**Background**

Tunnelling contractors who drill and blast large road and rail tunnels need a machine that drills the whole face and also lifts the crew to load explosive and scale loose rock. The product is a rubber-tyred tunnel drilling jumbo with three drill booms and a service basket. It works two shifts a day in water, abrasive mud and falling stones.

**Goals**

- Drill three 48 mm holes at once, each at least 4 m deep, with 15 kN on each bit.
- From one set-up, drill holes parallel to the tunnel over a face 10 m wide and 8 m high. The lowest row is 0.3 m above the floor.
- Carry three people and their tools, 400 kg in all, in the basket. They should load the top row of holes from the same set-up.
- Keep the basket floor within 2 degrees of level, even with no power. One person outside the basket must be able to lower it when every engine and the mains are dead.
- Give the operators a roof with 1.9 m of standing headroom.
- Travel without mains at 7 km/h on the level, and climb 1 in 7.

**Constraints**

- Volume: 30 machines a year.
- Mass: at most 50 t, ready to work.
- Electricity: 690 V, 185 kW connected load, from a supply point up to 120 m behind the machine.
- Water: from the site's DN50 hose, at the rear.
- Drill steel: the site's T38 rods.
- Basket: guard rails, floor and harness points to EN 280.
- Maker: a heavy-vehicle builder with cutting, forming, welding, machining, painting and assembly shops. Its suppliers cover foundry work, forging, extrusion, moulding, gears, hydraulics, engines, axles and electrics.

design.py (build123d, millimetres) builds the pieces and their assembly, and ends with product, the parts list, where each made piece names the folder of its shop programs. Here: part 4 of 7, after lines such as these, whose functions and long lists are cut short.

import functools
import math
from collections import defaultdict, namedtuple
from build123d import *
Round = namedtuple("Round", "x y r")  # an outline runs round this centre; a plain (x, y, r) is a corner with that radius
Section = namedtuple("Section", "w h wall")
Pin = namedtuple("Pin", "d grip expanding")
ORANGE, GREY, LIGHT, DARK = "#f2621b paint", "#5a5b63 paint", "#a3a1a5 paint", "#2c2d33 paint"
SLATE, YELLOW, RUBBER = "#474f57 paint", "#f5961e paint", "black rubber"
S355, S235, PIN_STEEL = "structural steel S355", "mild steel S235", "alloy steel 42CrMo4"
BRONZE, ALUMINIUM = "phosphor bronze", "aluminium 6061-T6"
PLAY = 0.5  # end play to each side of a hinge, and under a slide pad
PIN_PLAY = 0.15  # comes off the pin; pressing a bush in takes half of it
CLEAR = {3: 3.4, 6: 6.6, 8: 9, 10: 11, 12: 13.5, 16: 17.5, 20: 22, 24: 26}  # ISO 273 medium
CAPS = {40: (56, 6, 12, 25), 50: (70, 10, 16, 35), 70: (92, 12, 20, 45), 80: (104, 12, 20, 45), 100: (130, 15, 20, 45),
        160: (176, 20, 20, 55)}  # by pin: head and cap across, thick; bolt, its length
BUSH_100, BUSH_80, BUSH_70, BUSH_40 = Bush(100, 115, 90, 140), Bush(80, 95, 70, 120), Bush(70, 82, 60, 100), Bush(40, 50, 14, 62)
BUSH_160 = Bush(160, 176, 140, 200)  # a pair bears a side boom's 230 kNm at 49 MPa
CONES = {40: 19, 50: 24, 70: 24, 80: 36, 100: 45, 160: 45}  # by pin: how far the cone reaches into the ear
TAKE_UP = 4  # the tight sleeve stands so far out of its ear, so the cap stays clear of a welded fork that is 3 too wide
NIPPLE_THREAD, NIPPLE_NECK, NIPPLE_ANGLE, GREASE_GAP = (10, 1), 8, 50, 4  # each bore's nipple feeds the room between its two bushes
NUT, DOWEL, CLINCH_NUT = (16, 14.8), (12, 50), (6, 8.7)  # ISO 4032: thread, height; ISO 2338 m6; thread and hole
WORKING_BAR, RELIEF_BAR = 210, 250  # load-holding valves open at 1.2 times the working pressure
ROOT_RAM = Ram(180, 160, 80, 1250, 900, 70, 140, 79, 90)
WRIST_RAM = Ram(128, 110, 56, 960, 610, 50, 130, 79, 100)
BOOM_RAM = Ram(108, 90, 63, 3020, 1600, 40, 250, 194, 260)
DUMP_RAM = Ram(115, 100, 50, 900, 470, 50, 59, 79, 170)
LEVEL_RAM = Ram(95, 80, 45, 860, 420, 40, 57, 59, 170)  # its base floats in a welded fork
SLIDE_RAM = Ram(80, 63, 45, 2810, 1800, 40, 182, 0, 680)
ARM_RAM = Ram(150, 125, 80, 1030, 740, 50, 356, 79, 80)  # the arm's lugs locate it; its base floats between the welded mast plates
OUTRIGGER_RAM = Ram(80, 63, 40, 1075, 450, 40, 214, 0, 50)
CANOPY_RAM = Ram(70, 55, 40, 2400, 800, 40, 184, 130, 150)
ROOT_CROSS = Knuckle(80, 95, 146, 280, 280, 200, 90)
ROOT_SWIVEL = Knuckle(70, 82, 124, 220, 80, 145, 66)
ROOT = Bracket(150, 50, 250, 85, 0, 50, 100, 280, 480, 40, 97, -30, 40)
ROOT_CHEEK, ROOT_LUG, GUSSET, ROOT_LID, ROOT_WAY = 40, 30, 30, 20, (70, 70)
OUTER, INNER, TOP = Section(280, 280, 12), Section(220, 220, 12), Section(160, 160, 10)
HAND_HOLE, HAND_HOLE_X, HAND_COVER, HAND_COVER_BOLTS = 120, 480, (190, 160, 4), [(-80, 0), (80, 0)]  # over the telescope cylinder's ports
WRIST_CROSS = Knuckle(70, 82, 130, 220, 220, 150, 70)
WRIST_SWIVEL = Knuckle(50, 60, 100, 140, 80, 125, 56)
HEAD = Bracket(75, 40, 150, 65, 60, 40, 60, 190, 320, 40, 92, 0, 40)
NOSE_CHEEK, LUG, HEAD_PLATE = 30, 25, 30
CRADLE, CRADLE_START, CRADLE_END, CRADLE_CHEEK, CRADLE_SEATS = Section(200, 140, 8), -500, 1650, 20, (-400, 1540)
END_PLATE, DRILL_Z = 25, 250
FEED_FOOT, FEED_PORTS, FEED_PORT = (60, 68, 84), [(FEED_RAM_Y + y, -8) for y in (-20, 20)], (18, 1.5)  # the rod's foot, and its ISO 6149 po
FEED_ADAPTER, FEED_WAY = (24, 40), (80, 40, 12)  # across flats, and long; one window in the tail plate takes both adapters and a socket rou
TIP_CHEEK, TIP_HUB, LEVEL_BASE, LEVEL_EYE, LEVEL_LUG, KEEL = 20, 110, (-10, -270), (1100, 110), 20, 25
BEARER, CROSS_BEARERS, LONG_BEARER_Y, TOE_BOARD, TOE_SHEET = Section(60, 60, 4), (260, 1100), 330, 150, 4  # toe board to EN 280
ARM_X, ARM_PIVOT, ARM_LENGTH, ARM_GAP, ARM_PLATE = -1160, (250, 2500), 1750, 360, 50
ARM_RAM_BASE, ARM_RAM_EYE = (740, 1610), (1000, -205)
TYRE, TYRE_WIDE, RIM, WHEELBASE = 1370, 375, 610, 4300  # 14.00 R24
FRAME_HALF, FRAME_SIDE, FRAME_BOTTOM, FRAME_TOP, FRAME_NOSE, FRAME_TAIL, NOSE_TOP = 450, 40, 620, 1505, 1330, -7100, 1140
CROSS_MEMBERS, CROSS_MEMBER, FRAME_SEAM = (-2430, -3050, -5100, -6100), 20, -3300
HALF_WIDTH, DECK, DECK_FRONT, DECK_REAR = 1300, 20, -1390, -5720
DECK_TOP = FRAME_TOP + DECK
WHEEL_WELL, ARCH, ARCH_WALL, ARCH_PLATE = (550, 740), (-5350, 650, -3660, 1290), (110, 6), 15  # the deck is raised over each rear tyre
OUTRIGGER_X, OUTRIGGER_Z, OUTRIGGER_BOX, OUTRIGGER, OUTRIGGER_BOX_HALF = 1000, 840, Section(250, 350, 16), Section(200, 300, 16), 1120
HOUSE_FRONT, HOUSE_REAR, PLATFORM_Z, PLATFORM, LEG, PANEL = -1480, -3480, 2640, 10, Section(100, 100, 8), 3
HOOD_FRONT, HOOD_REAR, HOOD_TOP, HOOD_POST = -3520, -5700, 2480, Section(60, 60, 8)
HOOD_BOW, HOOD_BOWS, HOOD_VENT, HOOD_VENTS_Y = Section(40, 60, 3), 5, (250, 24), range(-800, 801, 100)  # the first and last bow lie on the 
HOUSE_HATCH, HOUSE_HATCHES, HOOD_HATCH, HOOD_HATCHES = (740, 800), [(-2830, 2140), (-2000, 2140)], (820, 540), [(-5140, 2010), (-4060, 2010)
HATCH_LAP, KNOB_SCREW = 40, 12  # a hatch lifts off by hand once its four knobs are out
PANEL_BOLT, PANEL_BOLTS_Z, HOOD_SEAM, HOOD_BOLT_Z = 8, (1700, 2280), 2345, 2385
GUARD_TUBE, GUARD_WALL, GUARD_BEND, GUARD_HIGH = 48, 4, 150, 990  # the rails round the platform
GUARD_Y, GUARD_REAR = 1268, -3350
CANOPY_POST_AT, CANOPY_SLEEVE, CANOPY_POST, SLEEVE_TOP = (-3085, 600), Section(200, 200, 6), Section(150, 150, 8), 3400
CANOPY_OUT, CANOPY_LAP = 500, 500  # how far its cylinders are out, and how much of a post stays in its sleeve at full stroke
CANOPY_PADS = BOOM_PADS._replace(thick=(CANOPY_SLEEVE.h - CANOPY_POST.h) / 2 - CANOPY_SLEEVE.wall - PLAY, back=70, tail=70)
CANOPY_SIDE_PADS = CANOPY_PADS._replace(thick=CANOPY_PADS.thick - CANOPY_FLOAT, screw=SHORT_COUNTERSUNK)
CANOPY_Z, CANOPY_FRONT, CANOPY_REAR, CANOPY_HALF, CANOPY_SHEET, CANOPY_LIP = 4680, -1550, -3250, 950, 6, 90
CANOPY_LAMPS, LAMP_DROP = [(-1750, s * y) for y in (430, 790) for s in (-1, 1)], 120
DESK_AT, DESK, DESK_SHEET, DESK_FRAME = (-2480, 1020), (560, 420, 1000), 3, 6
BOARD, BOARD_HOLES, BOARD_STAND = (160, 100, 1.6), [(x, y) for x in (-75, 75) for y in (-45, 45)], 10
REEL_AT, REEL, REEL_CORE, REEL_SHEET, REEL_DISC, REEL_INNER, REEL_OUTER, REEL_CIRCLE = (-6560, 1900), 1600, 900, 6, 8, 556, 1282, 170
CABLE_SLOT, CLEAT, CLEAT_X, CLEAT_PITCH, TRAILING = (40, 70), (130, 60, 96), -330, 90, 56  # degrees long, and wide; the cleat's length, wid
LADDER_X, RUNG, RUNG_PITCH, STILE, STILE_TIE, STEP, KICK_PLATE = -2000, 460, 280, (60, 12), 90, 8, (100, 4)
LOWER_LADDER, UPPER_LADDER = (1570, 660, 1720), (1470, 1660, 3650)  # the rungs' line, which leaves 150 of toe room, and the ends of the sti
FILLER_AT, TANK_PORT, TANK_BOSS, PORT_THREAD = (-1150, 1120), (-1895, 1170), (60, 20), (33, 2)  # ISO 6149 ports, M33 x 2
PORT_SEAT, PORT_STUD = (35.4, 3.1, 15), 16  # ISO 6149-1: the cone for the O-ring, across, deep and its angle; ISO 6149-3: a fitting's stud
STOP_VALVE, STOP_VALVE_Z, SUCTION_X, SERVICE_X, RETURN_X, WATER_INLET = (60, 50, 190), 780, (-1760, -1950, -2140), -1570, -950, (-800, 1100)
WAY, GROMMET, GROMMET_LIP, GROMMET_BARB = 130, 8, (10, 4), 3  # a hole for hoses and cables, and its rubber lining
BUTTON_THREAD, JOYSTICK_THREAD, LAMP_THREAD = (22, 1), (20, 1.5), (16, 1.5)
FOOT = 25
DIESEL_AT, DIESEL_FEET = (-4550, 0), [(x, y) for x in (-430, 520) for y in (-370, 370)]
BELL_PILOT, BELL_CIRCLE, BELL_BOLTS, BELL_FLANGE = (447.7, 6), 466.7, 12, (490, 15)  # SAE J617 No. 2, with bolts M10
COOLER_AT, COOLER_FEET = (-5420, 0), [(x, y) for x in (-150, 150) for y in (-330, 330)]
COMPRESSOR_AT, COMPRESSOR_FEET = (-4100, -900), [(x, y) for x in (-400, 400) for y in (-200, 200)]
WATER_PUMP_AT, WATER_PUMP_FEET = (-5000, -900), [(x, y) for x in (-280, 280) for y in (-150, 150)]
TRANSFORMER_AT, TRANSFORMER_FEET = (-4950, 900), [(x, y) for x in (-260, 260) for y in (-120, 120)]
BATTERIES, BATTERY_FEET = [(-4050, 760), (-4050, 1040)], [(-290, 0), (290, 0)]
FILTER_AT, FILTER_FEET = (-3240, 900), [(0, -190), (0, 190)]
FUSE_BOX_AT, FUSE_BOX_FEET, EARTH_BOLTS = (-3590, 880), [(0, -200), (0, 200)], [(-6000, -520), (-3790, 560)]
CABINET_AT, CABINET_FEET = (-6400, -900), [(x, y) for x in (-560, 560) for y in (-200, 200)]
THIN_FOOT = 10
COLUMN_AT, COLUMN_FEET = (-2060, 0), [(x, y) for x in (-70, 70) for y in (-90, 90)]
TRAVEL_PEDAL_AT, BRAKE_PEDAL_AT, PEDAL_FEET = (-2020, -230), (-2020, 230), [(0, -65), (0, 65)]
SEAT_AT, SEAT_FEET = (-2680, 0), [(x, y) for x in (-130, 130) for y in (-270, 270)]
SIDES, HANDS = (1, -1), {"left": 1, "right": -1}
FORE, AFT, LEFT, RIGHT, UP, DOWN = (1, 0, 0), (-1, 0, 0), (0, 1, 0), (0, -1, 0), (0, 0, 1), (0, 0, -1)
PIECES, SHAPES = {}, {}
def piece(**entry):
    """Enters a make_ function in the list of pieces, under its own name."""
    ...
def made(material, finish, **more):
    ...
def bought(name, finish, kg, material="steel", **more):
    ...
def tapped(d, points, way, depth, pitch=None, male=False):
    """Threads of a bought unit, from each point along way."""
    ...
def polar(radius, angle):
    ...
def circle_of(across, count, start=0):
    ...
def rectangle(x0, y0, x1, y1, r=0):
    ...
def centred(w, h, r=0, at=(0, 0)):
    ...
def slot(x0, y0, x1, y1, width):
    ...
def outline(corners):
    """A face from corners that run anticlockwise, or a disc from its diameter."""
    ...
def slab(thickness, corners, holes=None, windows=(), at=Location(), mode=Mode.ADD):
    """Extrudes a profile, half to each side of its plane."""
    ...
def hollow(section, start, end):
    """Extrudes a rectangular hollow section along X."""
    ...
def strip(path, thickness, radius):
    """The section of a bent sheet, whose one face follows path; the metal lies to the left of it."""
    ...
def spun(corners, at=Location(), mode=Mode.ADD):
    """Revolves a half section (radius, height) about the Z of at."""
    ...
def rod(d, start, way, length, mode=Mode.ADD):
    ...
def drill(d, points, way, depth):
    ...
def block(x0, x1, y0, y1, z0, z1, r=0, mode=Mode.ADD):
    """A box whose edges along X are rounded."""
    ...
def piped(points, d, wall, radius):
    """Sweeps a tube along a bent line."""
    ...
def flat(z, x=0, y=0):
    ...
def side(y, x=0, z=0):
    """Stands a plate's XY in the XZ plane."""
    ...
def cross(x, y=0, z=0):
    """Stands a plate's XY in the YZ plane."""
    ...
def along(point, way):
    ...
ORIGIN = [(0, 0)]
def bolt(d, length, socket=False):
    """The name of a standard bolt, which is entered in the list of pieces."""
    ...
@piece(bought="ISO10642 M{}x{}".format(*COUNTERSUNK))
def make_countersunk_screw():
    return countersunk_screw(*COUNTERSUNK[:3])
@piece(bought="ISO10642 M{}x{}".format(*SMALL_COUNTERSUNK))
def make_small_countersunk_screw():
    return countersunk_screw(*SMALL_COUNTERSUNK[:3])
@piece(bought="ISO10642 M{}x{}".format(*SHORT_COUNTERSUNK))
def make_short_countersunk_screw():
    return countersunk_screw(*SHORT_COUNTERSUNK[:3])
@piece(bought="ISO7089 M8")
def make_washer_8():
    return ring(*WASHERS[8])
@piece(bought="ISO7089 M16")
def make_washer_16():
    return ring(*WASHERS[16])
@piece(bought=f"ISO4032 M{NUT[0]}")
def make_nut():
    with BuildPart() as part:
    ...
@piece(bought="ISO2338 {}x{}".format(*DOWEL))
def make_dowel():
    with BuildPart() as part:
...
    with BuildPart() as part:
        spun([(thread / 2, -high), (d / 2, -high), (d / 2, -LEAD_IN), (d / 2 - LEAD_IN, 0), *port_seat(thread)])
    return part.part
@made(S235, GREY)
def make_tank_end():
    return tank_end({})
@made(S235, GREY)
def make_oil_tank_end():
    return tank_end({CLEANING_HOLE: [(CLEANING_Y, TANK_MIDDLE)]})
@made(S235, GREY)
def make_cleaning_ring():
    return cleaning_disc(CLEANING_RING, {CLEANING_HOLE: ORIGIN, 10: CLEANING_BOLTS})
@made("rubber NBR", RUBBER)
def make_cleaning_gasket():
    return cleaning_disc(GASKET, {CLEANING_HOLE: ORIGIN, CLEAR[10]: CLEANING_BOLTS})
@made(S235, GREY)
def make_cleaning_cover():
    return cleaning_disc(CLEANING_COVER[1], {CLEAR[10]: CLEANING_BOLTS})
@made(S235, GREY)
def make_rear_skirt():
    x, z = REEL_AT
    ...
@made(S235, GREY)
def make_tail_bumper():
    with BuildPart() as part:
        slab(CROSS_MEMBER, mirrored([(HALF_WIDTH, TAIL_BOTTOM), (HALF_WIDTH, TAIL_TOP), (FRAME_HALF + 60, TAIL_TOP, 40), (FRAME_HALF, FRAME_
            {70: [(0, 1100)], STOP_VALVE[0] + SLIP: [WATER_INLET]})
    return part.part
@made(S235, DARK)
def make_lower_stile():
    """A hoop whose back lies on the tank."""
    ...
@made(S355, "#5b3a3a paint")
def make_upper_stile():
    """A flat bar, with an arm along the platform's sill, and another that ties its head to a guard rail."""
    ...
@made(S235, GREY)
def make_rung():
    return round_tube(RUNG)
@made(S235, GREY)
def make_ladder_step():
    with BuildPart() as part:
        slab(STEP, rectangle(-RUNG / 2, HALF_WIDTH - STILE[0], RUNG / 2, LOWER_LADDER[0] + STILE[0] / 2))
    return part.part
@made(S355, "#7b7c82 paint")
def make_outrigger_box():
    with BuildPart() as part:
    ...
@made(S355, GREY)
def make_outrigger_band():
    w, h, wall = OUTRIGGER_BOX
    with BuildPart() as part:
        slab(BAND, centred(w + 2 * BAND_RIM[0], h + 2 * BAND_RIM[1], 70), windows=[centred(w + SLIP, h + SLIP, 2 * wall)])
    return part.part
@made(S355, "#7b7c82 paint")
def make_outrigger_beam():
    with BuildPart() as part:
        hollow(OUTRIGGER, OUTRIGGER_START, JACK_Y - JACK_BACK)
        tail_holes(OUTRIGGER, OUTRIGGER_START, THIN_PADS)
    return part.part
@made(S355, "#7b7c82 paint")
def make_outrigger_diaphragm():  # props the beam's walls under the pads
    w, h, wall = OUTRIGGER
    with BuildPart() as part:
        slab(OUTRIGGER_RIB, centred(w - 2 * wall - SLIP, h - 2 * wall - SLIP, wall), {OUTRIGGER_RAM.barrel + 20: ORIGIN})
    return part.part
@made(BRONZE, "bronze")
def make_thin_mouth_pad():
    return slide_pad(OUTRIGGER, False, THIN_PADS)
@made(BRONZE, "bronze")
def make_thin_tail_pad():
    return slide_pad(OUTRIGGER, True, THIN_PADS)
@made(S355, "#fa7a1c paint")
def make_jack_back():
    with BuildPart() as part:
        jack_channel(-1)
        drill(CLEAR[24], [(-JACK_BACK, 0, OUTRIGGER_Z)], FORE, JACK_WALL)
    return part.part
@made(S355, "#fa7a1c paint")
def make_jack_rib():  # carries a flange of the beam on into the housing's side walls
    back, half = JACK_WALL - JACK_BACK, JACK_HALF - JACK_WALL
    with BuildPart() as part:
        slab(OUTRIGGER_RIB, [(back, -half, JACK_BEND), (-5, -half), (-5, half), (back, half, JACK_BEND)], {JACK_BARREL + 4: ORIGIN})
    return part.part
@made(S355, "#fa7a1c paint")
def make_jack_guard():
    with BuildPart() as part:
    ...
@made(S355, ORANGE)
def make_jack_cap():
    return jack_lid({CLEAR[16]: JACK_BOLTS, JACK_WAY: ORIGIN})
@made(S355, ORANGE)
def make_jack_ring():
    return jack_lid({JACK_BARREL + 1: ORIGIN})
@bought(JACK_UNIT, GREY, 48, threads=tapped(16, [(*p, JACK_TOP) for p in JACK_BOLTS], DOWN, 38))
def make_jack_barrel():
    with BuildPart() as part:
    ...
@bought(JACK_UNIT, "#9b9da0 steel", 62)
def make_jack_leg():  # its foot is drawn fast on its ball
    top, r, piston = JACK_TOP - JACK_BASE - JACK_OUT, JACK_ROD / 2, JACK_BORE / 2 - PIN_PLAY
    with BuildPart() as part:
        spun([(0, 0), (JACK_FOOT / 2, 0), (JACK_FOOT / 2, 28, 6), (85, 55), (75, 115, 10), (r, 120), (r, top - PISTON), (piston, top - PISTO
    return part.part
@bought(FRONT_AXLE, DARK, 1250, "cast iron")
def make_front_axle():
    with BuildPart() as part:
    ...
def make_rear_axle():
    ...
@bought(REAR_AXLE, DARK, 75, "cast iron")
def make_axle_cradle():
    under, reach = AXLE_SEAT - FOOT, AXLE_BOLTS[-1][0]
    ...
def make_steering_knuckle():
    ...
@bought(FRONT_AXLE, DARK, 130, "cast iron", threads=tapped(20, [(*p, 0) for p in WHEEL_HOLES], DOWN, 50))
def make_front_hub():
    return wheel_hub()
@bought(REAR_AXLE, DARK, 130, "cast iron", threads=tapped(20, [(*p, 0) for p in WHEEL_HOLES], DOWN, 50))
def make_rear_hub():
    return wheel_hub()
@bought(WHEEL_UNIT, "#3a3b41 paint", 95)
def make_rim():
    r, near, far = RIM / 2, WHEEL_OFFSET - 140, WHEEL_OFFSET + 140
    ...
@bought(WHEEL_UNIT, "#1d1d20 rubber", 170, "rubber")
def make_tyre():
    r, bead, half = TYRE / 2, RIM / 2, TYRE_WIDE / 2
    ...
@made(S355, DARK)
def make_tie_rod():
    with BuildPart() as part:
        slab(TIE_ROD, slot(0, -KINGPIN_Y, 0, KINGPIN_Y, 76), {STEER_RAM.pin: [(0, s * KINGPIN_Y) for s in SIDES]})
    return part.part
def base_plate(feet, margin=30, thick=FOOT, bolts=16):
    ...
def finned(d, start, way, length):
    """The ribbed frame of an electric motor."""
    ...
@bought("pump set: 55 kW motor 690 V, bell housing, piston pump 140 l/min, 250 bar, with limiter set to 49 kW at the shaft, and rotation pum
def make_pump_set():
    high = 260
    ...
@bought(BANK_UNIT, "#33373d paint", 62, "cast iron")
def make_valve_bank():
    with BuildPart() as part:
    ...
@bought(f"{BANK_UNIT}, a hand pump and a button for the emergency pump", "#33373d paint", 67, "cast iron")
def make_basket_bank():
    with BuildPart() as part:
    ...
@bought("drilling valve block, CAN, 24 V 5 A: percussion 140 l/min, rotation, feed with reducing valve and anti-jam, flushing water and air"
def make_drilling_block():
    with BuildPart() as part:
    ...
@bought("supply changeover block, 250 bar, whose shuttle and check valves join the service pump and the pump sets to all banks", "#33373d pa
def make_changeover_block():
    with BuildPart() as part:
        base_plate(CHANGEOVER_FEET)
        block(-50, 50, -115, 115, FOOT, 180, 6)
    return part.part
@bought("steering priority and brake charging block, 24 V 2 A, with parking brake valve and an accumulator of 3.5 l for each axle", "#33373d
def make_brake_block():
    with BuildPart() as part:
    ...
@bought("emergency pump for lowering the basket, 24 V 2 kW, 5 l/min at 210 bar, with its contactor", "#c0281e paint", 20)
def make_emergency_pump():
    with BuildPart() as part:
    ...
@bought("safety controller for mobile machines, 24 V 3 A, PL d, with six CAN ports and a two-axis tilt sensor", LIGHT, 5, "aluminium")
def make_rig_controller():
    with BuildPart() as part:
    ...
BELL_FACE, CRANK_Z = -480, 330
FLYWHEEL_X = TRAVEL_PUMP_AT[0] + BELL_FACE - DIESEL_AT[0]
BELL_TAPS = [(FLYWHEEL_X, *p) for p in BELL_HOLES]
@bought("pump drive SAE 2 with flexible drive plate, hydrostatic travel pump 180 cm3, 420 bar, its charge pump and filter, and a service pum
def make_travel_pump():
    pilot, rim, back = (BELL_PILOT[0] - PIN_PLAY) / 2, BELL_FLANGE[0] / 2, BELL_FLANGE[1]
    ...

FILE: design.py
@bought("diesel engine, six cylinders, 168 kW, 24 V starter and alternator, catalyst and silencer, SAE 2 flywheel housing", "#4d5866 paint", 720, "cast iron",
        threads=tapped(10, BELL_TAPS, AFT, 25))
def make_diesel():
    with BuildPart() as part:
        base_plate(DIESEL_FEET)
        block(-480, 480, -190, 190, FOOT, 640, 40)  # sump and block
        block(-450, 450, -130, 130, 620, 800, 35)  # head and rocker cover
        rod(520, (FLYWHEEL_X, 0, CRANK_Z), AFT, 130)
        drill(BELL_PILOT[0], [(FLYWHEEL_X, 0, CRANK_Z)], AFT, 2 * BELL_PILOT[1])
        drill(10, BELL_TAPS, AFT, 25)
        rod(110, (-380, 215, 600), FORE, 760)  # manifold
        rod(220, (-100, 260, 700), FORE, 240)  # turbocharger
        rod(200, (-350, -225, 690), FORE, 520)  # air cleaner
        rod(120, (-480, 0, 460), AFT, 130)
        slab(30, [polar(300 if k % 4 < 2 else 90, 360 * k / 28) for k in range(28)], at=cross(-610, 0, 460))  # fan
    return part.part


@bought("radiator with a charge-air cooler, and an oil cooler of 40 kW with a cold bypass", "#202124 paint", 110, "aluminium")
def make_cooler():
    with BuildPart() as part:
        base_plate(COOLER_FEET)
        block(-90, 90, -420, 420, FOOT, 880, 30)
        drill(660, [(90, 0, 460)], AFT, 50)
    return part.part


@bought("screw compressor, 7.5 kW 690 V, with receiver, safety valve and oil mister", "#39424e paint", 210)
def make_compressor():
    with BuildPart() as part:
        base_plate(COMPRESSOR_FEET)
        spun([(0, -360), (165, -360, 70), (165, 360, 70), (0, 360)], at=cross(0, 0, 175))
        finned(260, (-330, 0, 440), FORE, 360)
        block(30, 300, -110, 110, 300, 560, 40)
    return part.part


@bought("water booster pump, 200 l/min at 15 bar, 7.5 kW 690 V, 1.5 inch ports", "#2f5f94 paint", 110)
def make_water_pump():
    with BuildPart() as part:
        base_plate(WATER_PUMP_FEET)
        finned(250, (250, 0, 140), AFT, 280)
        rod(170, (-30, 0, 140), AFT, 230)
        rod(60, (-190, 0, 140), UP, 160)
    return part.part


@bought("return filter 10 um, 700 l/min, with bypass and a water-cooled oil cooler of 60 kW", "#39424e paint", 55)
def make_return_filter():
    with BuildPart() as part:
        base_plate(FILTER_FEET, 40)
        block(-110, 110, -150, 150, FOOT, 330, 10)
        spun([(0, 330), (85, 330), (85, 560, 20), (0, 560)])
    return part.part


@bought("fuse box 24 V: battery isolator, 250 A fuse for the starter, 125 A for the emergency pump, a lamp switch, "
        "four fuses of 10 A ahead of a stop contactor and ten behind it", LIGHT, 12)
def make_fuse_box():
    with BuildPart() as part:
        base_plate(FUSE_BOX_FEET)
        block(-60, 60, -125, 125, FOOT, 330, 8)
        rod(50, (0, 125, 250), LEFT, 30)
    return part.part


@bought("transformer 8 kVA, 690 V to 230 V, with thermal cut-out and a fused 24 V 60 A rectifier", LIGHT, 120)
def make_transformer():
    with BuildPart() as part:
        base_plate(TRANSFORMER_FEET)
        block(-220, 220, -160, 160, FOOT, 480, 20)
    return part.part


@bought("battery 12 V 125 Ah in its tray", "black plastic", 42, "plastic")
def make_battery():
    with BuildPart() as part:
        base_plate(BATTERY_FEET, 40)
        block(-255, 255, -95, 95, FOOT, 240, 8)
        for x in (-210, 210):
            rod(18, (x, 0, 240), UP, 20)
    return part.part


@bought("switch cabinet 690 V: isolator, earth-fault relay, three star-delta and two direct starters with overload relays, breakers, two-channel 24 V stop relay", GREY, 520)
def make_switch_cabinet():
    with BuildPart() as part:
        base_plate(CABINET_FEET)
        block(-520, 520, -280, 280, FOOT, 900, 12)
        for x in (-505, 5):
            block(x, x + 500, -295, -275, 60, 870, 4)
    return part.part


NECK = 14


def necked(thread, length=NECK):
    return tapped(thread[0], [(0, 0, 0)], DOWN, length, thread[1], True)


def neck(thread, bore=0, length=NECK):
    return [(bore / 2, -length), (thread[0] / 2, -length), (thread[0] / 2, 0)]


def port_fitting(name, finish, kg, material="steel"):
    """It comes with its O-ring on its stud, which is drawn plain"""
    return bought(f"{name}, stud ISO 6149 M33 x 2 with its NBR seal 29.6 x 2.9", finish, kg, material, threads=necked(PORT_THREAD, PORT_STUD))


@port_fitting("filler and breather cap with dipstick", "black plastic", 0.3, "plastic")
def make_filler_cap():
    with BuildPart() as part:
        spun([*neck(PORT_THREAD, 24, PORT_STUD), (24, 0), (24, 25), (42, 25), (42, 70, 10), (0, 70), (0, 50), (12, 50)])
        rod(5, (0, 0, 50), DOWN, 400)
    return part.part


@port_fitting("drain plug", "zinc steel", 0.25)
def make_tank_plug():
    with BuildPart() as part:
        rod(PORT_THREAD[0], (0, 0, 0), DOWN, PORT_STUD)
        slab(14, circle_of(48, 6), at=flat(7))
    return part.part


@bought("weld-in ball valve DN50, 40 bar, with a stainless ball, a locking lever and a hose tail", GREY, 4.5)
def make_stop_valve():
    spigot, bore, length = STOP_VALVE
    with BuildPart() as part:
        spun([(bore / 2, -CROSS_MEMBER), (spigot / 2, -CROSS_MEMBER), (spigot / 2, 0), (38, 0), (38, 30), (52, 45), (52, 115), (spigot / 2, 130), (spigot / 2, length),
            (bore / 2, length)])
        rod(24, (0, 45, 80), LEFT, 35)
        block(-12, 12, 74, 80, 70, length + 20)
    return part.part


@port_fitting("fuel pick-up with dip pipe, return and shut-off cock", "zinc steel", 0.7)
def make_fuel_pickup():
    dip = TANK_TOP - TANK_BOTTOM - 40
    with BuildPart() as part:
        spun([(5, -dip), (7, -dip), *neck(PORT_THREAD, 14, PORT_STUD), (18, 0), (18, 40), (5, 40)])
        slab(14, circle_of(48, 6), {24: ORIGIN}, at=flat(7))
    return part.part


@port_fitting("hose adapter, 24 degree cone", "zinc steel", 0.25)
def make_tank_adapter():
    with BuildPart() as part:
        spun([*neck(PORT_THREAD, 24, PORT_STUD), (18, 0), (18, 40), (12, 40)])
        slab(14, circle_of(48, 6), {24: ORIGIN}, at=flat(7))
    return part.part


@bought("long hose adapter, 24 degree cone, stud ISO 6149 M18 x 1.5 with its NBR seal", "zinc steel", 0.09, threads=necked(FEED_PORT))
def make_feed_adapter():
    flats, length = FEED_ADAPTER
    with BuildPart() as part:
        spun([*neck(FEED_PORT, 10)[:2], (FEED_PORT[0] / 2, length), (5, length)])
        with BuildSketch():
            RegularPolygon(flats / 2, 6, major_radius=False)
            Circle(5, mode=Mode.SUBTRACT)
        extrude(amount=END_PLATE)
    return part.part


@bought("LED work lamp 24 V 40 W, M16 neck", "#fff8e6 plastic", 0.7, "aluminium", threads=necked(LAMP_THREAD))
def make_lamp():
    with BuildPart() as part:
        spun([*neck(LAMP_THREAD), (35, 0), (55, 25), (55, 55, 6), (0, 62)])
    return part.part


@bought("two-axis joystick with dead-man switch, CAN, M20 neck", "black plastic", 0.4, "plastic", threads=necked(JOYSTICK_THREAD))
def make_joystick():
    with BuildPart() as part:
        spun([*neck(JOYSTICK_THREAD), (38, 0), (38, 10), (12, 50), (12, 70), (22, 90), (22, 170, 15), (0, 170)])
    return part.part


@bought("keypad with display, CAN, 24 V 0.15 A, twelve keys and a thumb lever, M20 neck", "black plastic", 0.7, "plastic", threads=necked(JOYSTICK_THREAD))
def make_keypad():
    with BuildPart() as part:
        rod(JOYSTICK_THREAD[0], (0, 0, 0), DOWN, NECK)
        slab(35, centred(130, 150, 12), at=flat(17.5))
        slab(2, centred(100, 60, 3, (0, 35)), at=flat(35), mode=Mode.SUBTRACT)
        with Locations((-12, -35, 35)), GridLocations(22, 22, 4, 3):
            Box(16, 16, 6)
        block(40, 54, -55, -15, 30, 50, 8)
    return part.part


@bought("steering column with wheel and hydrostatic steering unit 400 cm3", "black plastic", 22)
def make_steering_column():
    top = along((-130, 0, 760), (-1, 0, 2))
    with BuildPart() as part:
        base_plate(COLUMN_FEET, 20, THIN_FOOT, 10)
        block(-50, 50, -60, 60, THIN_FOOT, 530, 12)
        rod(50, top.position, (1, 0, -2), 300)
        slab(24, 350, {110: circle_of(190, 4, 45)}, at=top)
    return part.part


def pedal():
    with BuildPart() as part:
        base_plate(PEDAL_FEET, 20, THIN_FOOT, 10)
        block(-20, 60, -35, 35, THIN_FOOT, 75, 6)
        slab(90, slot(-100, 30, 100, 150, 14), at=side(0))
    return part.part


@bought("travel pedal, CAN, two channels", "black plastic", 1.5)
def make_travel_pedal():
    return pedal()


@bought("brake pedal with two-circuit valve for spring-applied brakes", "black plastic", 5)
def make_brake_pedal():
    return pedal()


@bought("sprung driver's seat with lap belt and seat switch", "black plastic", 28)
def make_seat():
    with BuildPart() as part:
        base_plate(SEAT_FEET, 20, THIN_FOOT, 10)
        block(-150, 150, -160, 160, THIN_FOOT, 360, 10)
        slab(480, [(-230, 350, 30), (240, 350, 30), (240, 460, 50), (-130, 440, 40), (-210, 980, 40), (-310, 980, 40)], at=side(0))
    return part.part


@bought("emergency stop button, two channels, M22 neck", "#c0281e plastic", 0.05, "plastic", threads=necked(BUTTON_THREAD))
def make_stop_button():
    with BuildPart() as part:
        spun([*neck(BUTTON_THREAD), (16, 0), (16, 20), (25, 20), (25, 36, 8), (0, 36)])
    return part.part


# ---------------------------------------------------------------- Covers, platform, canopy and reel

LEGS = [(x, s * (HALF_WIDTH - PANEL - LEG.w / 2)) for x in (HOUSE_FRONT - LEG.w / 2, HOUSE_REAR + LEG.w / 2) for s in SIDES]
HOOD_POSTS = [(x, s * (HALF_WIDTH - PANEL - HOOD_POST.w / 2)) for x in (HOOD_FRONT - HOOD_POST.w, HOOD_REAR + HOOD_POST.w) for s in SIDES]
BOW_PITCH, BOW_UNDER, BOW_HALF = (HOOD_POSTS[0][0] - HOOD_POSTS[2][0]) / (HOOD_BOWS - 1), HOOD_TOP - PANEL - HOOD_BOW.h, HOOD_POSTS[0][1]
BOWS_X = [HOOD_POSTS[2][0] + k * BOW_PITCH for k in range(HOOD_BOWS)]
LEG_CAP, PLATFORM_TOP = 20, PLATFORM_Z + PLATFORM
UPPER_LADDER_X = LADDER_X - STILE[1]  # its stiles lap those of the lower ladder
GUARD_FRONT, GUARD_ENTRY = (UPPER_LADDER_X + s * (RUNG + STILE[1]) / 2 for s in SIDES)  # a guard rail's post stands behind each stile
SLEEVE_PIN_Z, SLEEVE_WAY_Z = DECK_TOP + 80, DECK_TOP + 400  # a hand hole faces the hatch, at the height of the cylinder's port
CANOPY_PIN_Z = SLEEVE_PIN_Z + CANOPY_RAM.closed + CANOPY_OUT
CANOPY_ARM = Section(150, 120, 6)
CANOPY_POST_TOP, CANOPY_POST_FOOT = CANOPY_Z - CANOPY_SHEET - CANOPY_ARM.h, SLEEVE_TOP - CANOPY_LAP - CANOPY_RAM.stroke + CANOPY_OUT
BOARDS_Z, DESK_TOP_PLATE, DOOR = (300, 520, 740), 8, (440, 800)
DOOR_BOLTS = [(x * (DOOR[0] / 2 + 12), DESK[2] / 2 + z * (DOOR[1] / 2 - 60)) for x in SIDES for z in SIDES]
DESK_CONTROLS, KEYPADS, STOP_BUTTON_AT = [(-190, -100), (190, -100)], [(-190, 90), (190, 90), (0, 90)], (0, -100)  # a keypad for each board
STANDOFF = 4.2
SIDE_STOP_AT = (-3250, 2000)
GRILLE_X, GRILLE_WAYS = HOOD_POSTS[2][0] - (HOOD_POST.w + PANEL) / 2, [(-900, 2150), (520, 1680)]


def panel_post(section, start, end, heights):
    """A post along X, tapped in its outer face for a cover's bolts."""
    with BuildPart() as part:
        hollow(section, start, end)
        drill(PANEL_BOLT, [(z - DECK_TOP, section.w / 2, 0) for z in heights], RIGHT, section.wall)
    return part.part


@made(S235, DARK)
def make_platform_leg():
    return panel_post(LEG, STEP, PLATFORM_Z - LEG_CAP - DECK_TOP, PANEL_BOLTS_Z)


@made(S235, DARK)
def make_leg_cap():
    with BuildPart() as part:
        slab(LEG_CAP, centred(LEG.w - 4, LEG.h - 4, 10), {20: ORIGIN})
    return part.part


@made(S235, DARK)
def make_hood_post():
    return panel_post(HOOD_POST, STEP, BOW_UNDER - DECK_TOP, (*PANEL_BOLTS_Z, HOOD_BOLT_Z))


def foot_plate(section):
    with BuildPart() as part:
        slab(STEP, rectangle(-section.w / 2, -140, section.w / 2, section.h / 2))
    return part.part


@made(S235, DARK)
def make_post_foot():
    return foot_plate(HOOD_POST)


@made(S235, DARK)
def make_leg_foot():
    return foot_plate(LEG)


@made(S235, "#1f2023 paint")
def make_house_front():
    pins = {CAPS[BUSH_160.bore][0] + 14: both_sides([ARM_PIVOT]), 150: both_sides([ARM_RAM_BASE])}
    with BuildPart() as part:
        slab(PANEL, rectangle(-LEGS[0][1], DECK_TOP, LEGS[0][1], PLATFORM_Z - LEG_CAP - 5), pins,
            [centred(460, 520, 120, (0, 1900)), *(centred(200, 200, 60, (s * 960, 2250)) for s in SIDES)])
    return part.part


def hatch_knobs(size, places=ORIGIN):
    return [(x + s * (size[0] - HATCH_LAP) / 2, z + t * (size[1] / 2 - 100)) for x, z in places for s in SIDES for t in SIDES]


def hatch_windows(size, places):
    return [centred(size[0] - 2 * HATCH_LAP, size[1] - 2 * HATCH_LAP, 30, at) for at in places]


def hatch(size, vents=()):
    grips = [slot(x, -50, x, 50, 35) for x in (s * (size[0] / 2 - 2.5 * HATCH_LAP) for s in SIDES)]
    with BuildPart() as part:
        slab(PANEL, centred(*size, 30), {CLEAR[CLINCH_NUT[0]]: hatch_knobs(size)}, [*grips, *vents])
    return part.part


@made(S235, "#1f2023 paint")
def make_house_hatch():
    return hatch(HOUSE_HATCH, [slot(-190, z, 190, z, 24) for z in range(-320, 321, 80)])


@made(S235, "#ee7434 paint")
def make_hood_hatch():
    return hatch(HOOD_HATCH)


@bought(f"star knob DIN 6336, 32 across, with a screw M{CLINCH_NUT[0]} x {KNOB_SCREW}", "black plastic", 0.015,
        threads=tapped(CLINCH_NUT[0], [(0, 0, 0)], DOWN, KNOB_SCREW, male=True))
def make_hatch_knob():
    with BuildPart() as part:
        spun([(0, -KNOB_SCREW), (CLINCH_NUT[0] / 2, -KNOB_SCREW), (CLINCH_NUT[0] / 2, 0), (7, 0), (7, 10), (16, 10), (16, 20), (0, 20)])
        drill(10, [(*p, 10) for p in circle_of(36, 7)], UP, 10)
    return part.part


@made(S235, "#1f2023 paint")
def make_house_panel():
    with BuildPart() as part:
        slab(PANEL, rectangle(HOUSE_REAR, DECK_TOP + 10, HOUSE_FRONT, PLATFORM_Z - 5, 10),
             {CLEAR[PANEL_BOLT]: [(x, z) for x, _ in LEGS[::2] for z in PANEL_BOLTS_Z], BUTTON_THREAD[0]: [SIDE_STOP_AT],
              CLINCH_NUT[1]: hatch_knobs(HOUSE_HATCH, HOUSE_HATCHES)},
             hatch_windows(HOUSE_HATCH, HOUSE_HATCHES))
    return part.part


@made(S235, "#ee7434 paint")
def make_hood():
    with BuildPart() as part:
        slab(HOOD_FRONT - HOOD_REAR, strip([(HALF_WIDTH, HOOD_SEAM + 2), (HALF_WIDTH, HOOD_TOP), (-HALF_WIDTH, HOOD_TOP), (-HALF_WIDTH, HOOD_SEAM + 2)], PANEL, 30),
            at=cross((HOOD_FRONT + HOOD_REAR) / 2))
        drill(CLEAR[PANEL_BOLT], [(x, -2 * HALF_WIDTH, HOOD_BOLT_Z) for x, _ in HOOD_POSTS[::2]], LEFT, 4 * HALF_WIDTH)
        with BuildSketch(Plane.XY.offset(HOOD_TOP)):  # vents between the bows
            with Locations(*((x + BOW_PITCH / 2, y) for x in BOWS_X[1:3] for y in HOOD_VENTS_Y)):
                SlotCenterToCenter(*HOOD_VENT)
        extrude(amount=-PANEL, mode=Mode.SUBTRACT)
    return part.part


@made(S235, "#ee7434 paint")
def make_hood_bow():  # stitch-welded under the hood, so that a man can stand on it
    return length_of(HOOD_BOW, 2 * BOW_HALF)


@made(S235, "#ee7434 paint")
def make_hood_panel():
    arch = [(-WHEELBASE - WHEEL_WELL[0], DECK_TOP), (-WHEELBASE - 400, DECK_TOP + 125, 80), (-WHEELBASE + 400, DECK_TOP + 125, 80),
            (-WHEELBASE + WHEEL_WELL[0], DECK_TOP)]
    with BuildPart() as part:
        slab(PANEL, [(HOOD_REAR, DECK_TOP), *arch, (HOOD_FRONT, DECK_TOP), (HOOD_FRONT, HOOD_SEAM), (HOOD_REAR, HOOD_SEAM)],
             {CLEAR[PANEL_BOLT]: [(x, z) for x, _ in HOOD_POSTS[::2] for z in PANEL_BOLTS_Z], CLINCH_NUT[1]: hatch_knobs(HOOD_HATCH, HOOD_HATCHES)},
             hatch_windows(HOOD_HATCH, HOOD_HATCHES))
    return part.part


@made(S235, ORANGE)
def make_grille():
    half = HOOD_POSTS[0][1] + 15
    with BuildPart() as part:
        slab(PANEL, rectangle(-half, DECK_TOP, half, HOOD_TOP - 30), {WAY: GRILLE_WAYS}, [slot(-400, z, 400, z, 36) for z in range(1640, 2360, 70)])
    return part.part


@made(S235, DARK)
def make_platform():
    sleeves = [centred(CANOPY_SLEEVE.w + 6, CANOPY_SLEEVE.h + 6, 15, (CANOPY_POST_AT[0], s * CANOPY_POST_AT[1])) for s in SIDES]
    edge, sill = HALF_WIDTH - PANEL, UPPER_LADDER[0] + STILE[0] / 2
    front, rear = (UPPER_LADDER_X + s * RUNG / 2 for s in SIDES)
    with BuildPart() as part:
        slab(PLATFORM, [(HOUSE_REAR, -edge, 20), (HOUSE_FRONT, -edge, 20), (HOUSE_FRONT, edge, 20),
                        (front, edge), (front, sill), (rear, sill), (rear, edge), (HOUSE_REAR, edge, 20)],
             {CLEAR[20]: LEGS, WAY: PLATFORM_WAYS, 10: [(x + dx, y + dy) for (x, y), feet in DRIVING_UNITS for dx, dy in feet]}, sleeves)
    return part.part


PLATFORM_BEAM = 2 * LEGS[0][1] - LEG.w - 10
GUARD_GAP = 80  # between the feet of two rails that meet at a corner
GUARD_SPANS = {"cross": 2 * GUARD_Y, "right": GUARD_FRONT - GUARD_REAR - 2 * GUARD_GAP, "left": GUARD_ENTRY - GUARD_REAR - GUARD_GAP}


@made(S235, DARK)
def make_platform_beam():
    return length_of(BEARER, PLATFORM_BEAM)


def guard_line(which):
    half = GUARD_SPANS[which] / 2
    return [(-half, 0, 0), (-half, 0, GUARD_HIGH), (half, 0, GUARD_HIGH), (half, 0, 0)]


def guard_rail(which):
    with BuildPart() as part:
        piped(guard_line(which), GUARD_TUBE, GUARD_WALL, GUARD_BEND)
    return part.part


@made(S235, DARK)
def make_cross_guard_rail():
    return guard_rail("cross")


@made(S235, DARK)
def make_right_guard_rail():
    return guard_rail("right")


@made(S235, DARK)
def make_left_guard_rail():
    return guard_rail("left")


@made(S235, DARK)
def make_cross_knee_bar():
    return round_tube(GUARD_SPANS["cross"] - GUARD_TUBE)


@made(S235, DARK)
def make_right_knee_bar():
    return round_tube(GUARD_SPANS["right"] - GUARD_TUBE)


@made(S235, DARK)
def make_left_knee_bar():
    return round_tube(GUARD_SPANS["left"] - GUARD_TUBE)


def kick_plate(which):
    with BuildPart() as part:
        slab(KICK_PLATE[1], centred(GUARD_SPANS[which] - GUARD_TUBE, KICK_PLATE[0]))
    return part.part


@made(S235, DARK)
def make_cross_kick_plate():
    return kick_plate("cross")


@made(S235, DARK)
def make_right_kick_plate():
    return kick_plate("right")


@made(S235, DARK)
def make_left_kick_plate():
    return kick_plate("left")


def board_points():
    return [(x, z + dz) for z in BOARDS_Z for x, dz in BOARD_HOLES]


@made(S235, "#8f8e96 paint")
def make_desk_shell():
    x, y = DESK[0] / 2, DESK[1] / 2
    with BuildPart() as part:
        slab(DESK[2], strip([(x, -y), (x, y), (-x, y), (-x, -y)], DESK_SHEET, 30), at=flat(DESK[2] / 2))
        drill(STANDOFF, [(bx, y, bz) for bx, bz in board_points()], RIGHT, DESK_SHEET)
    return part.part


@made(S235, "#8f8e96 paint")
def make_desk_frame():
    with BuildPart() as part:
        slab(DESK_FRAME, rectangle(-DESK[0] / 2, 0, DESK[0] / 2, DESK[2]), {6: DOOR_BOLTS}, [centred(DOOR[0] - 20, DOOR[1] - 20, 20, (0, DESK[2] / 2))])
    return part.part


@made(S235, "#8f8e96 paint")
def make_desk_door():
    with BuildPart() as part:
        slab(DESK_SHEET, centred(DOOR[0] + 60, DOOR[1] + 20, 15, (0, DESK[2] / 2)), {CLEAR[6]: DOOR_BOLTS})
    return part.part


@made(S235, DARK)
def make_desk_top():
    with BuildPart() as part:
        slab(DESK_TOP_PLATE, centred(DESK[0] + 20, DESK[1] + 20, 30), {JOYSTICK_THREAD[0]: DESK_CONTROLS + KEYPADS, BUTTON_THREAD[0]: [STOP_BUTTON_AT]})
    return part.part


@made("FR4", "green")
def make_valve_board():
    with BuildPart() as part:
        slab(BOARD[2], centred(*BOARD[:2]), {3.2: BOARD_HOLES}, at=flat(BOARD[2] / 2))
    return part.part


@piece(bought=f"STANDOFF M3x{BOARD_STAND}")
def make_standoff():
    with BuildPart() as part:
        slab(BOARD_STAND, STANDOFF, {3: ORIGIN}, at=flat(BOARD_STAND / 2))
    return part.part


@made(S355, GREY)
def make_canopy_sleeve():
    with BuildPart() as part:
        hollow(CANOPY_SLEEVE, DECK_TOP, SLEEVE_TOP)
        pin_holes(CANOPY_SLEEVE, CANOPY_RAM.pin, SLEEVE_PIN_Z)
        pad_holes(CANOPY_SLEEVE, SLEEVE_TOP, CANOPY_PADS)
        drill(HAND_HOLE, [(SLEEVE_WAY_Z, CANOPY_SLEEVE.w / 2, 0)], RIGHT, CANOPY_SLEEVE.wall)
    return part.part


@made(S355, GREY)
def make_canopy_post():
    with BuildPart() as part:
        hollow(CANOPY_POST, CANOPY_POST_FOOT, CANOPY_POST_TOP)
        pin_holes(CANOPY_POST, CANOPY_RAM.pin, CANOPY_PIN_Z)
        tail_holes(CANOPY_POST, CANOPY_POST_FOOT, CANOPY_PADS)
    return part.part


@made(BRONZE, "bronze")
def make_canopy_mouth_pad():
    return slide_pad(CANOPY_POST, False, CANOPY_PADS)


@made(BRONZE, "bronze")
def make_canopy_tail_pad():
    return slide_pad(CANOPY_POST, True, CANOPY_PADS)


@made(BRONZE, "bronze")
def make_canopy_side_mouth_pad():
    return slide_pad(CANOPY_POST, False, CANOPY_SIDE_PADS)


@made(BRONZE, "bronze")
def make_canopy_side_tail_pad():
    return slide_pad(CANOPY_POST, True, CANOPY_SIDE_PADS)


@made(S355, "#55534d paint")
def make_canopy_arm():
    return length_of(CANOPY_ARM, CANOPY_FRONT - CANOPY_REAR - 300)


@made(S235, "#55534d paint")
def make_canopy_roof():
    low = CANOPY_Z - CANOPY_LIP
    with BuildPart() as part:
        slab(2 * CANOPY_HALF, strip([(CANOPY_FRONT, low), (CANOPY_FRONT - 40, CANOPY_Z), (CANOPY_REAR + 40, CANOPY_Z), (CANOPY_REAR, low)], CANOPY_SHEET, 9), at=side(0))
    return part.part


@made(S235, "#55534d paint")
def make_lamp_bracket():
    with BuildPart() as part:
        slab(10, [(-45, 0), Round(0, -LAMP_DROP, 35), (45, 0)], {LAMP_THREAD[0]: [(0, -LAMP_DROP)]})
    return part.part


REEL_DRIVE = "reel drive: hydraulic motor with planetary gear, bearings, brake and a 690 V 250 A slip ring with earth"
REEL_HOLES, STAND_HOLES, REEL_HUB = circle_of(REEL_CIRCLE, 6), circle_of(280, 6), 20
REEL_START = REEL_INNER + REEL_HUB
REEL_WIDE = REEL_OUTER - REEL_START - 2 * REEL_DISC
CLEAT_BOLTS = [(CLEAT_X + s * CLEAT_PITCH / 2, 0) for s in SIDES]
CLEAT_TAPS, CABLE_SLOT_Z = [(*p, -CLEAT[2] / 2) for p in CLEAT_BOLTS], (REEL_WIDE - CLEAT[2]) / 2


@made(S355, GREY)
def make_reel_stand():
    foot = FRAME_TOP - REEL_AT[1]
    with BuildPart() as part:
        slab(FRAME_SIDE, [(-420, foot), (420, foot), Round(0, 0, 200)], {202: ORIGIN, 16: STAND_HOLES})
    return part.part


@bought(REEL_DRIVE, DARK, 85)
def make_reel_drive():
    with BuildPart() as part:
        spun([(0, -420), (85, -420, 15), (85, -220), (100, -220), (100, 0), (165, 0), (165, FOOT), (60, FOOT), (60, -60), (75, -60), (75, -160), (0, -160)])
        drill(CLEAR[16], [(*p, 0) for p in STAND_HOLES], UP, FOOT)
    return part.part


@bought(REEL_DRIVE, "steel", 28, threads=tapped(16, [(*p, REEL_INNER - FRAME_HALF) for p in REEL_HOLES], DOWN, 30))
def make_reel_shaft():
    face, gap = REEL_INNER - FRAME_HALF, PIN_PLAY
    with BuildPart() as part:
        spun([(0, gap - 160), (75 - gap, gap - 160), (75 - gap, -60 - gap), (60 - gap, -60 - gap), (60 - gap, face - 35), (110, face - 35), (110, face), (0, face)])
        drill(16, [(*p, face) for p in REEL_HOLES], DOWN, 30)
    return part.part


@made(S235, YELLOW)
def make_reel_disc():
    with BuildPart() as part:
        slab(REEL_DISC, REEL, {420: ORIGIN, 210: circle_of(1220, 8), 110: circle_of(660, 8, 22.5), CLEAR[10]: CLEAT_BOLTS})
    return part.part


@made(S355, YELLOW)
def make_reel_hub():
    with BuildPart() as part:
        slab(REEL_HUB, REEL_CORE + 20, {CLEAR[16]: REEL_HOLES, 80: ORIGIN, 110: circle_of(660, 8, 22.5)})
    return part.part


@made(S235, YELLOW)
def make_reel_core():
    angle, wide = CABLE_SLOT
    with BuildPart() as part:
        slab(REEL_WIDE, REEL_CORE, {REEL_CORE - 2 * REEL_SHEET: ORIGIN})
        section = outline(centred(4 * REEL_SHEET, wide, at=(REEL_CORE / 2, CABLE_SLOT_Z)))
        revolve(Rot(0, 0, 90 - angle / 2) * side(0) * section, Axis.Z, angle, mode=Mode.SUBTRACT)
    return part.part


@bought(f"two-part cable cleat for {TRAILING}, lined, its far half tapped M10", "aluminium", 1.3, "aluminium", threads=tapped(10, CLEAT_TAPS, DOWN, CLEAT[2] / 2))
def make_cable_cleat():  # its halves are drawn as one, shut on the cable
    length, wide, high = CLEAT
    with BuildPart() as part:
        slab(wide, centred(length, high, 8), {TRAILING: ORIGIN}, at=side(0, CLEAT_X, -high / 2))
        drill(CLEAR[10], CLEAT_TAPS, UP, high / 2)
        drill(10, CLEAT_TAPS, DOWN, high / 2)
    return part.part


@bought("trailing cable 3 x 150 mm2 with earth cores, 56 across, 160 m", "#e9b420 rubber", 1150, "rubber")
def make_cable_coil():  # the turns are plain ridges, and the outer end, with the plug for the tunnel's supply, is left out
    turns, d = 12, TRAILING
    top, first = REEL / 2 - 130, -d * (turns - 1) / 2
    crown = [(top + d * high, first + d * (k + off)) for k in range(turns) for high, off in ((0.2, -0.5), (0.5, -0.2), (0.5, 0.2))]
    with BuildPart() as part:
        spun([(REEL_CORE / 2, first - d / 2), *crown, (crown[0][0], d / 2 - first), (REEL_CORE / 2, d / 2 - first)])
    return part.part

# ---------------------------------------------------------------- Putting together

PIVOT_PINS = {  # diameter and grip
    make_root_swing_pin: (ROOT_CROSS.pin, ROOT_CROSS.tall + 2 * ROOT.ear),
    make_root_lift_pin: (ROOT_CROSS.pin, ROOT_CROSS.wide + 2 * ROOT_CHEEK),
    make_root_swivel_pin: (ROOT_SWIVEL.pin, ROOT_SWIVEL.tall + 2 * ROOT.shelf),
    make_root_eye_pin: (ROOT_RAM.pin, ROOT_RAM.base),
    make_wrist_swing_pin: (WRIST_CROSS.pin, WRIST_CROSS.tall + 2 * HEAD.ear),
    make_wrist_tilt_pin: (WRIST_CROSS.pin, WRIST_CROSS.wide + 2 * NOSE_CHEEK),
    make_wrist_swivel_pin: (WRIST_SWIVEL.pin, WRIST_SWIVEL.tall + 2 * HEAD.shelf),
    make_lug_pin: (WRIST_RAM.pin, WRIST_RAM.base),
    make_eye_pin: (LEVEL_RAM.pin, LEVEL_RAM.head + 2 * (PLAY + LEVEL_LUG)),
    make_trunnion_pin: (BUSH_100.bore, TRUNNION_GRIP),
    make_stub_pin: (DUMP_RAM.pin, STUB_GRIP),
    make_arm_pin: (BUSH_160.bore, ARM_GAP + 2 * ARM_PLATE),
    make_link_pin: (BUSH_70.bore, ARM_GAP + 2 * ARM_PLATE),
    make_foot_pin: (ARM_RAM.pin, ARM_GAP + 2 * ARM_PLATE),
    make_level_pin: (BUSH_70.bore, 2 * (KEEL_Y + KEEL)),
}
PLAIN_PINS = {  # of the cylinders that lie along a slide, and of the hose drum, whose bolt draws it down on its slider
    make_telescope_pin: (BOOM_RAM.pin, OUTER.w + 2 * ROOT_CHEEK),
    make_nose_pin: (BOOM_RAM.pin, INNER.w),
    make_cradle_pin: (SLIDE_RAM.pin, CRADLE.w),
    make_drum_pin: (BUSH_40.bore, DRUM_GRIP),
    make_outrigger_pin: (OUTRIGGER_RAM.pin, OUTRIGGER_BOX.w),
    make_canopy_pin: (CANOPY_RAM.pin, CANOPY_POST.w),
}
PINS = {make: Pin(*sizes, make in PIVOT_PINS) for make, sizes in (PIVOT_PINS | PLAIN_PINS).items()}
EARS = {  # the pieces in whose bore each pivot pin's sleeve is wedged
    make_root_swing_pin: [make_root_ear],
    make_root_lift_pin: [make_root_cheek, make_basket_cheek],
    make_root_swivel_pin: [make_root_shelf],
    make_root_eye_pin: [make_root_barrel, make_root_lug],
    make_wrist_swing_pin: [make_head_ear],
    make_wrist_tilt_pin: [make_nose_cheek],
    make_wrist_swivel_pin: [make_head_shelf],
    make_lug_pin: [make_wrist_barrel, make_nose_lug, make_cradle_lug, make_arm_lug],
    make_eye_pin: [make_master_horn, make_master_lug, make_tip_lug, make_level_lug, make_rear_axle, make_steering_knuckle],
    make_trunnion_pin: [make_knee_hub],
    make_stub_pin: [make_knee_stub],
    make_arm_pin: [make_mast_plate, make_console_cheek],
    make_link_pin: [make_mast_plate, make_console_cheek],
    make_foot_pin: [make_mast_plate],
    make_level_pin: [make_keel],
}
CAP_OF = {40: make_cap_40, 50: make_cap_50, 70: make_cap_70, 80: make_cap_80, 100: make_cap_100, 160: make_cap_160}
EXPANDER_OF = {40: make_expander_40, 50: make_expander_50, 70: make_expander_70, 80: make_expander_80, 100: make_expander_100, 160: make_expander_160}
RIG = Rot(0, 0, -90)
PLACES, BODIES = defaultdict(list), {"carrier": []}
JOINS, JOINTS, STOPS, LOOPS, COUPLES, DRIVES, TOOLS, CABLES = [], [], [], [], [], [], [], []
PORTS, ARM_FRAMES = {}, {}  # for the hoses: where each cylinder and each side arm lies


def point(frame, *at):
    return (frame * Pos(*at)).position if at else frame.position


def heading(frame, way):
    return (point(frame, *Vector(way).normalized()) - frame.position).normalized()


def listed(vector):
    return list(vector)


class Group:
    """What is put together aside: pieces are placed in its frame, and belong to its body unless another is named."""

    def __init__(self, name, body, frame):
        self.name, self.body, self.frame, self.steps = name, body, frame, []

    def moved(self, body, frame):
        """The same run of steps, seen from another body."""
        other = Group(self.name, body, frame)
        other.steps = self.steps
        return other

    def copy(self, make, place=Location(), body=None):
        name = getattr(make, "piece", make)
        PLACES[name].append(self.frame * place)
        BODIES.setdefault(body or self.body, []).append(f"{name}-{len(PLACES[name])}")
        return BODIES[body or self.body][-1]

    def step(self, copies, way, travel, then=None):
        """The copies come from way; in a narrow place they are first brought in against then."""
        route = {"from": listed(heading(self.frame, way)), "travel": travel}
        if then:
            route = {"path": [listed(heading(self.frame, way) * travel), listed(point(self.frame, *then) - self.frame.position)]}
        self.steps.append({"put": copies, **route} if self.steps else {"put": copies})

    def put(self, make, place=Location(), way=UP, travel=300, body=None, then=None, **joins):
        """One piece, which comes from way; weld=, press= and so on name what it is joined to."""
        copy = self.copy(make, place, body)
        self.step([copy], way, travel, then)
        JOINS.extend([copy, other, kind] for kind, others in joins.items() for other in ([others] if isinstance(others, str) else others))
        return copy

    def add(self, group, way=UP, travel=500):
        self.steps.append({"group": group.name, "steps": group.steps})
        first = len(self.steps) == 1
        self.steps.append({"put": ["@" + group.name]} if first else {"put": ["@" + group.name], "from": listed(heading(self.frame, way)), "travel": travel})

    def bolts(self, d, length, points, way, socket=False, then=None):
        """Bolts whose heads bear at points and face way."""
        self.step([self.copy(bolt(d, length, socket), along(p, way)) for p in points], way, length + 10, then)

    def nearest(self, makes, at):
        """Of this body's copies of some pieces, the one that stands nearest to a point."""
        away = {f"{make.piece}-{k}": (place.position - point(self.frame, *at)).length for make in makes for k, place in enumerate(PLACES[make.piece], 1)}
        return min((copy for copy in away if copy in BODIES[self.body]), key=away.get)

    def pin(self, make, at, way, then=None, more=5, cap_then=None):
        """A pin through the middle point at, which comes from way, and its expander sleeve, cap and bolt from the other side."""
        d, grip, expanding = PINS[make]
        _, thick, size, length = CAPS[d]
        at, way = Vector(at), Vector(way)
        copy = self.put(make, along(at + way * grip / 2, way), way, grip + more, then=then)
        seat = at - way * grip / 2
        if expanding:
            self.put(EXPANDER_OF[d], along(seat, way), -way, CONES[d] + TAKE_UP, then=cap_then, press=self.nearest(EARS[make], seat))
            seat -= way * TAKE_UP
        self.put(CAP_OF[d], along(seat - way * thick / 2, way), -way, 20, then=cap_then)
        self.bolts(size, length, [seat - way * thick], -way)
        return copy

    def bushes(self, make, at, way, length, into):
        """A bush in each end of a bore."""
        for s in SIDES:
            self.put(make, along(Vector(at) + Vector(way) * s * length / 2, Vector(way) * s), Vector(way) * s, length / 2, press=into)

    def nipples(self, seats, frame=Location()):
        for at, way in seats:
            self.moved(self.body, self.frame * frame).put(make_grease_nipple, along(at, way), way, 2 * NIPPLE_NECK)

    def shims(self, make, wide, way, x=0, z=0, travel=200):
        """A pack against each cheek of a fork, slid in from way."""
        for s in SIDES:
            self.put(make, along((x, s * wide / 2, z), (0, -s, 0)), way, travel)


def joint(kind, name, on, moves, frame, axis, span=None, now=0, **more):
    JOINTS.append({"name": name, "type": kind, "on": on, "moves": moves, "at": listed(frame.position), "axis": listed(heading(frame, axis)), **more})
    if span:
        JOINTS[-1]["range"] = [round(end - now, 2) for end in span]
    return name


def drive(name, by, rated, peak, speed, **more):
    """Its brake is a pair of load-holding valves, or that of an axle or the reel."""
    DRIVES.append({"joint": name, "by": list(by), "rated": round(rated), "peak": round(peak), "speed": speed, "brake": True, **more})


def force(bore, rod_d=0, bar=WORKING_BAR):
    return math.pi / 4 * (bore**2 - rod_d**2) * bar / 10


def ram_drive(name, by, newtons, lever, speed, **more):
    """A cylinder's drive, rated at the working pressure. lever: metres, a little under its mean over the range, or 1 on a slide."""
    drive(name, by, newtons * lever, newtons * lever * RELIEF_BAR / WORKING_BAR, speed, **more)


def aimed(base, eye, pin_axis):
    return Plane(origin=base, x_dir=eye - base, z_dir=(eye - base).cross(pin_axis)).location


def swinging_ram(group, name, ram, barrel, piston, base, head, way, ball=None):
    """A cylinder between two pins that it turns on; base and head are (body, frame of the pin, whose Y is its axis)."""
    frame = aimed(base[1].position, head[1].position, heading(base[1], LEFT))
    length = (head[1].position - base[1].position).length
    unit = group.moved(f"{name} barrel", frame)
    parts = [unit.copy(barrel), unit.copy(piston, Pos(length, 0, 0), f"{name} rod")]
    unit.step(parts + ([group.moved(*head).copy(ball)] if ball else []), way, 400)
    joint("hinge", f"{name} base", base[0], f"{name} barrel", frame, LEFT)
    joint("slide", f"{name} stroke", f"{name} barrel", f"{name} rod", frame * Pos(ram.closed - ram.bare, 0, 0), FORE, (0, ram.stroke), length - ram.closed)
    LOOPS.append({"between": [f"{name} rod", head[0]], "at": listed(head[1].position), "axis": listed(heading(head[1], LEFT)), **({"type": "ball"} if ball else {})})
    PORTS[name] = on(f"{name} barrel", frame)
    return parts


def sliding_ram(group, barrel, piston, base, eye, rod_body, way, travel):
    """A cylinder that lies along a slide: its barrel stays with the group's body."""
    parts = [group.copy(barrel, base), group.copy(piston, base * Pos(eye, 0, 0), rod_body)]
    group.step(parts, way, travel)
    return parts


def on(body, frame):
    """Gives the stops of a cable on a body: a point in frame and, where it is held, the way it runs there."""
    return lambda x, y, z, way=None: (body, point(frame, x, y, z), way and heading(frame, way))


def cable(d, *stops, finish=RUBBER):
    through = []
    for before, (body, at, way), after in zip(stops[:1] + stops, stops, stops[1:] + stops[-1:]):
        chords = [(b - a).normalized() for a, b in ((before[1], at), (at, after[1])) if (b - a).length]
        through.append([body, listed(at), listed(way or sum(chords, Vector()).normalized())])
    CABLES.append({"d": d, "finish": finish, "through": through})

def placed(make):
    name = getattr(make, "piece", make)
    return [place * SHAPES[name]() for place in PLACES[name]]


def cross_link(name, frame, make, size, bushes, horns=()):
    """A cross link or swivel with its nipples, and the bushes of its upright and its level bore pressed in."""
    link = Group(name, name, frame)
    casting = link.put(make)
    for y in horns:
        link.put(make_master_horn, side(y, size.reach), DOWN, weld=casting)
    tall, wide = knuckle_sizes(size)
    link.bushes(bushes[0], (0, 0, 0), UP, tall, casting)
    link.bushes(bushes[-1], (size.reach, 0, 0), LEFT, wide, casting)
    link.nipples(knuckle_nipples(size))
    return link


def bracket(group, plate, size, link, swivel, makes):
    """Welds ears, shelves and their webs to a plate; the X of the group's frame points away from it, and the shelves lie below."""
    ear_make, shelf_make, ear_web, spine, shelf_web = makes
    ears = [group.put(ear_make, flat(s * (link.tall + size.ear) / 2), FORE, weld=plate) for s in SIDES]
    shelves = [group.put(shelf_make, flat(s * (swivel.tall + size.shelf) / 2 - size.drop), FORE, weld=plate) for s in SIDES]
    spine_z = -link.tall / 2 - size.ear - spine_high(size, link, swivel) / 2
    for s in SIDES:
        for make, y, z, between in ((ear_web, size.web_y, 0, ears), (spine, size.web_y, spine_z, [ears[1], shelves[0]]), (shelf_web, size.web_y, -size.drop, shelves),
            (shelf_web, size.spread, -size.drop, shelves)):
            group.put(make, side(s * y, 0, z), FORE, 400, weld=[plate, *between])


def swivels(plate, name, make, size, bushes, pin_make, at, eyes, way):
    """The two swivels of a tripod, each turned toward its cylinder's eye; gives the (body, frame) of their level pins."""
    bases, (x, spread, z) = [], at
    for (label, s), eye in zip(HANDS.items(), eyes):
        seat = plate.frame * Pos(x, s * spread, z)
        toward = (seat.inverse() * eye).position
        frame = seat * Rot(0, 0, math.degrees(math.atan2(toward.Y, toward.X)))
        link = cross_link(f"{name} swivel {label}", frame, make, size, bushes)
        plate.add(link, way, 250)
        plate.pin(pin_make, (x, s * spread, z), UP)
        joint("hinge", link.name, plate.body, link.body, frame, UP)
        bases.append((link.body, frame * Pos(size.reach, 0, 0)))
    return bases


def tripod(group, name, ram, makes, pin_make, bases, body, eyes, way):
    """Two cylinders whose forks are pinned to their swivels, from between them, and which reach to two ball eyes."""
    pairs = []
    for (label, s), base, eye in zip(HANDS.items(), bases, eyes):
        pairs.append(swinging_ram(group, f"{name} {label}", ram, *makes[:2], base, (body, eye), way, makes[2]))
        turned = 1 if heading(base[1], LEFT).dot(heading(eye, LEFT)) > 0 else -1
        group.moved(f"{name} {label} barrel", base[1]).pin(pin_make, (0, 0, 0), (0, -s * turned, 0), then=Vector(FORE) * 350 + Vector(way) * 200)
    return pairs


def corner_gusset(section, x, y, z):
    """Stands a plate on a tube's corner, with its X along the tube and its Y toward the point y, z."""
    radius = 2 * section.wall
    centre = Vector(x, math.copysign(section.w / 2 - radius, y), math.copysign(section.h / 2 - radius, z))
    out = (Vector(x, y, z) - centre).normalized()
    return Plane(centre + out * radius, x_dir=FORE, z_dir=Vector(FORE).cross(out)).location


def eye_pins(group, pin_make, body, eyes, way):
    for s, eye in zip(SIDES, eyes):
        group.moved(body, eye).pin(pin_make, (0, 0, 0), (0, -s, 0), then=Vector(way) * 350)


def flange_bolts(group, x, way):
    """The bolts of a roll flange, each brought in from the side of the barrel."""
    for y, z in ROLL_HOLES:
        group.bolts(20, 50, [(x, y, z)], way, True, (0, y, z))
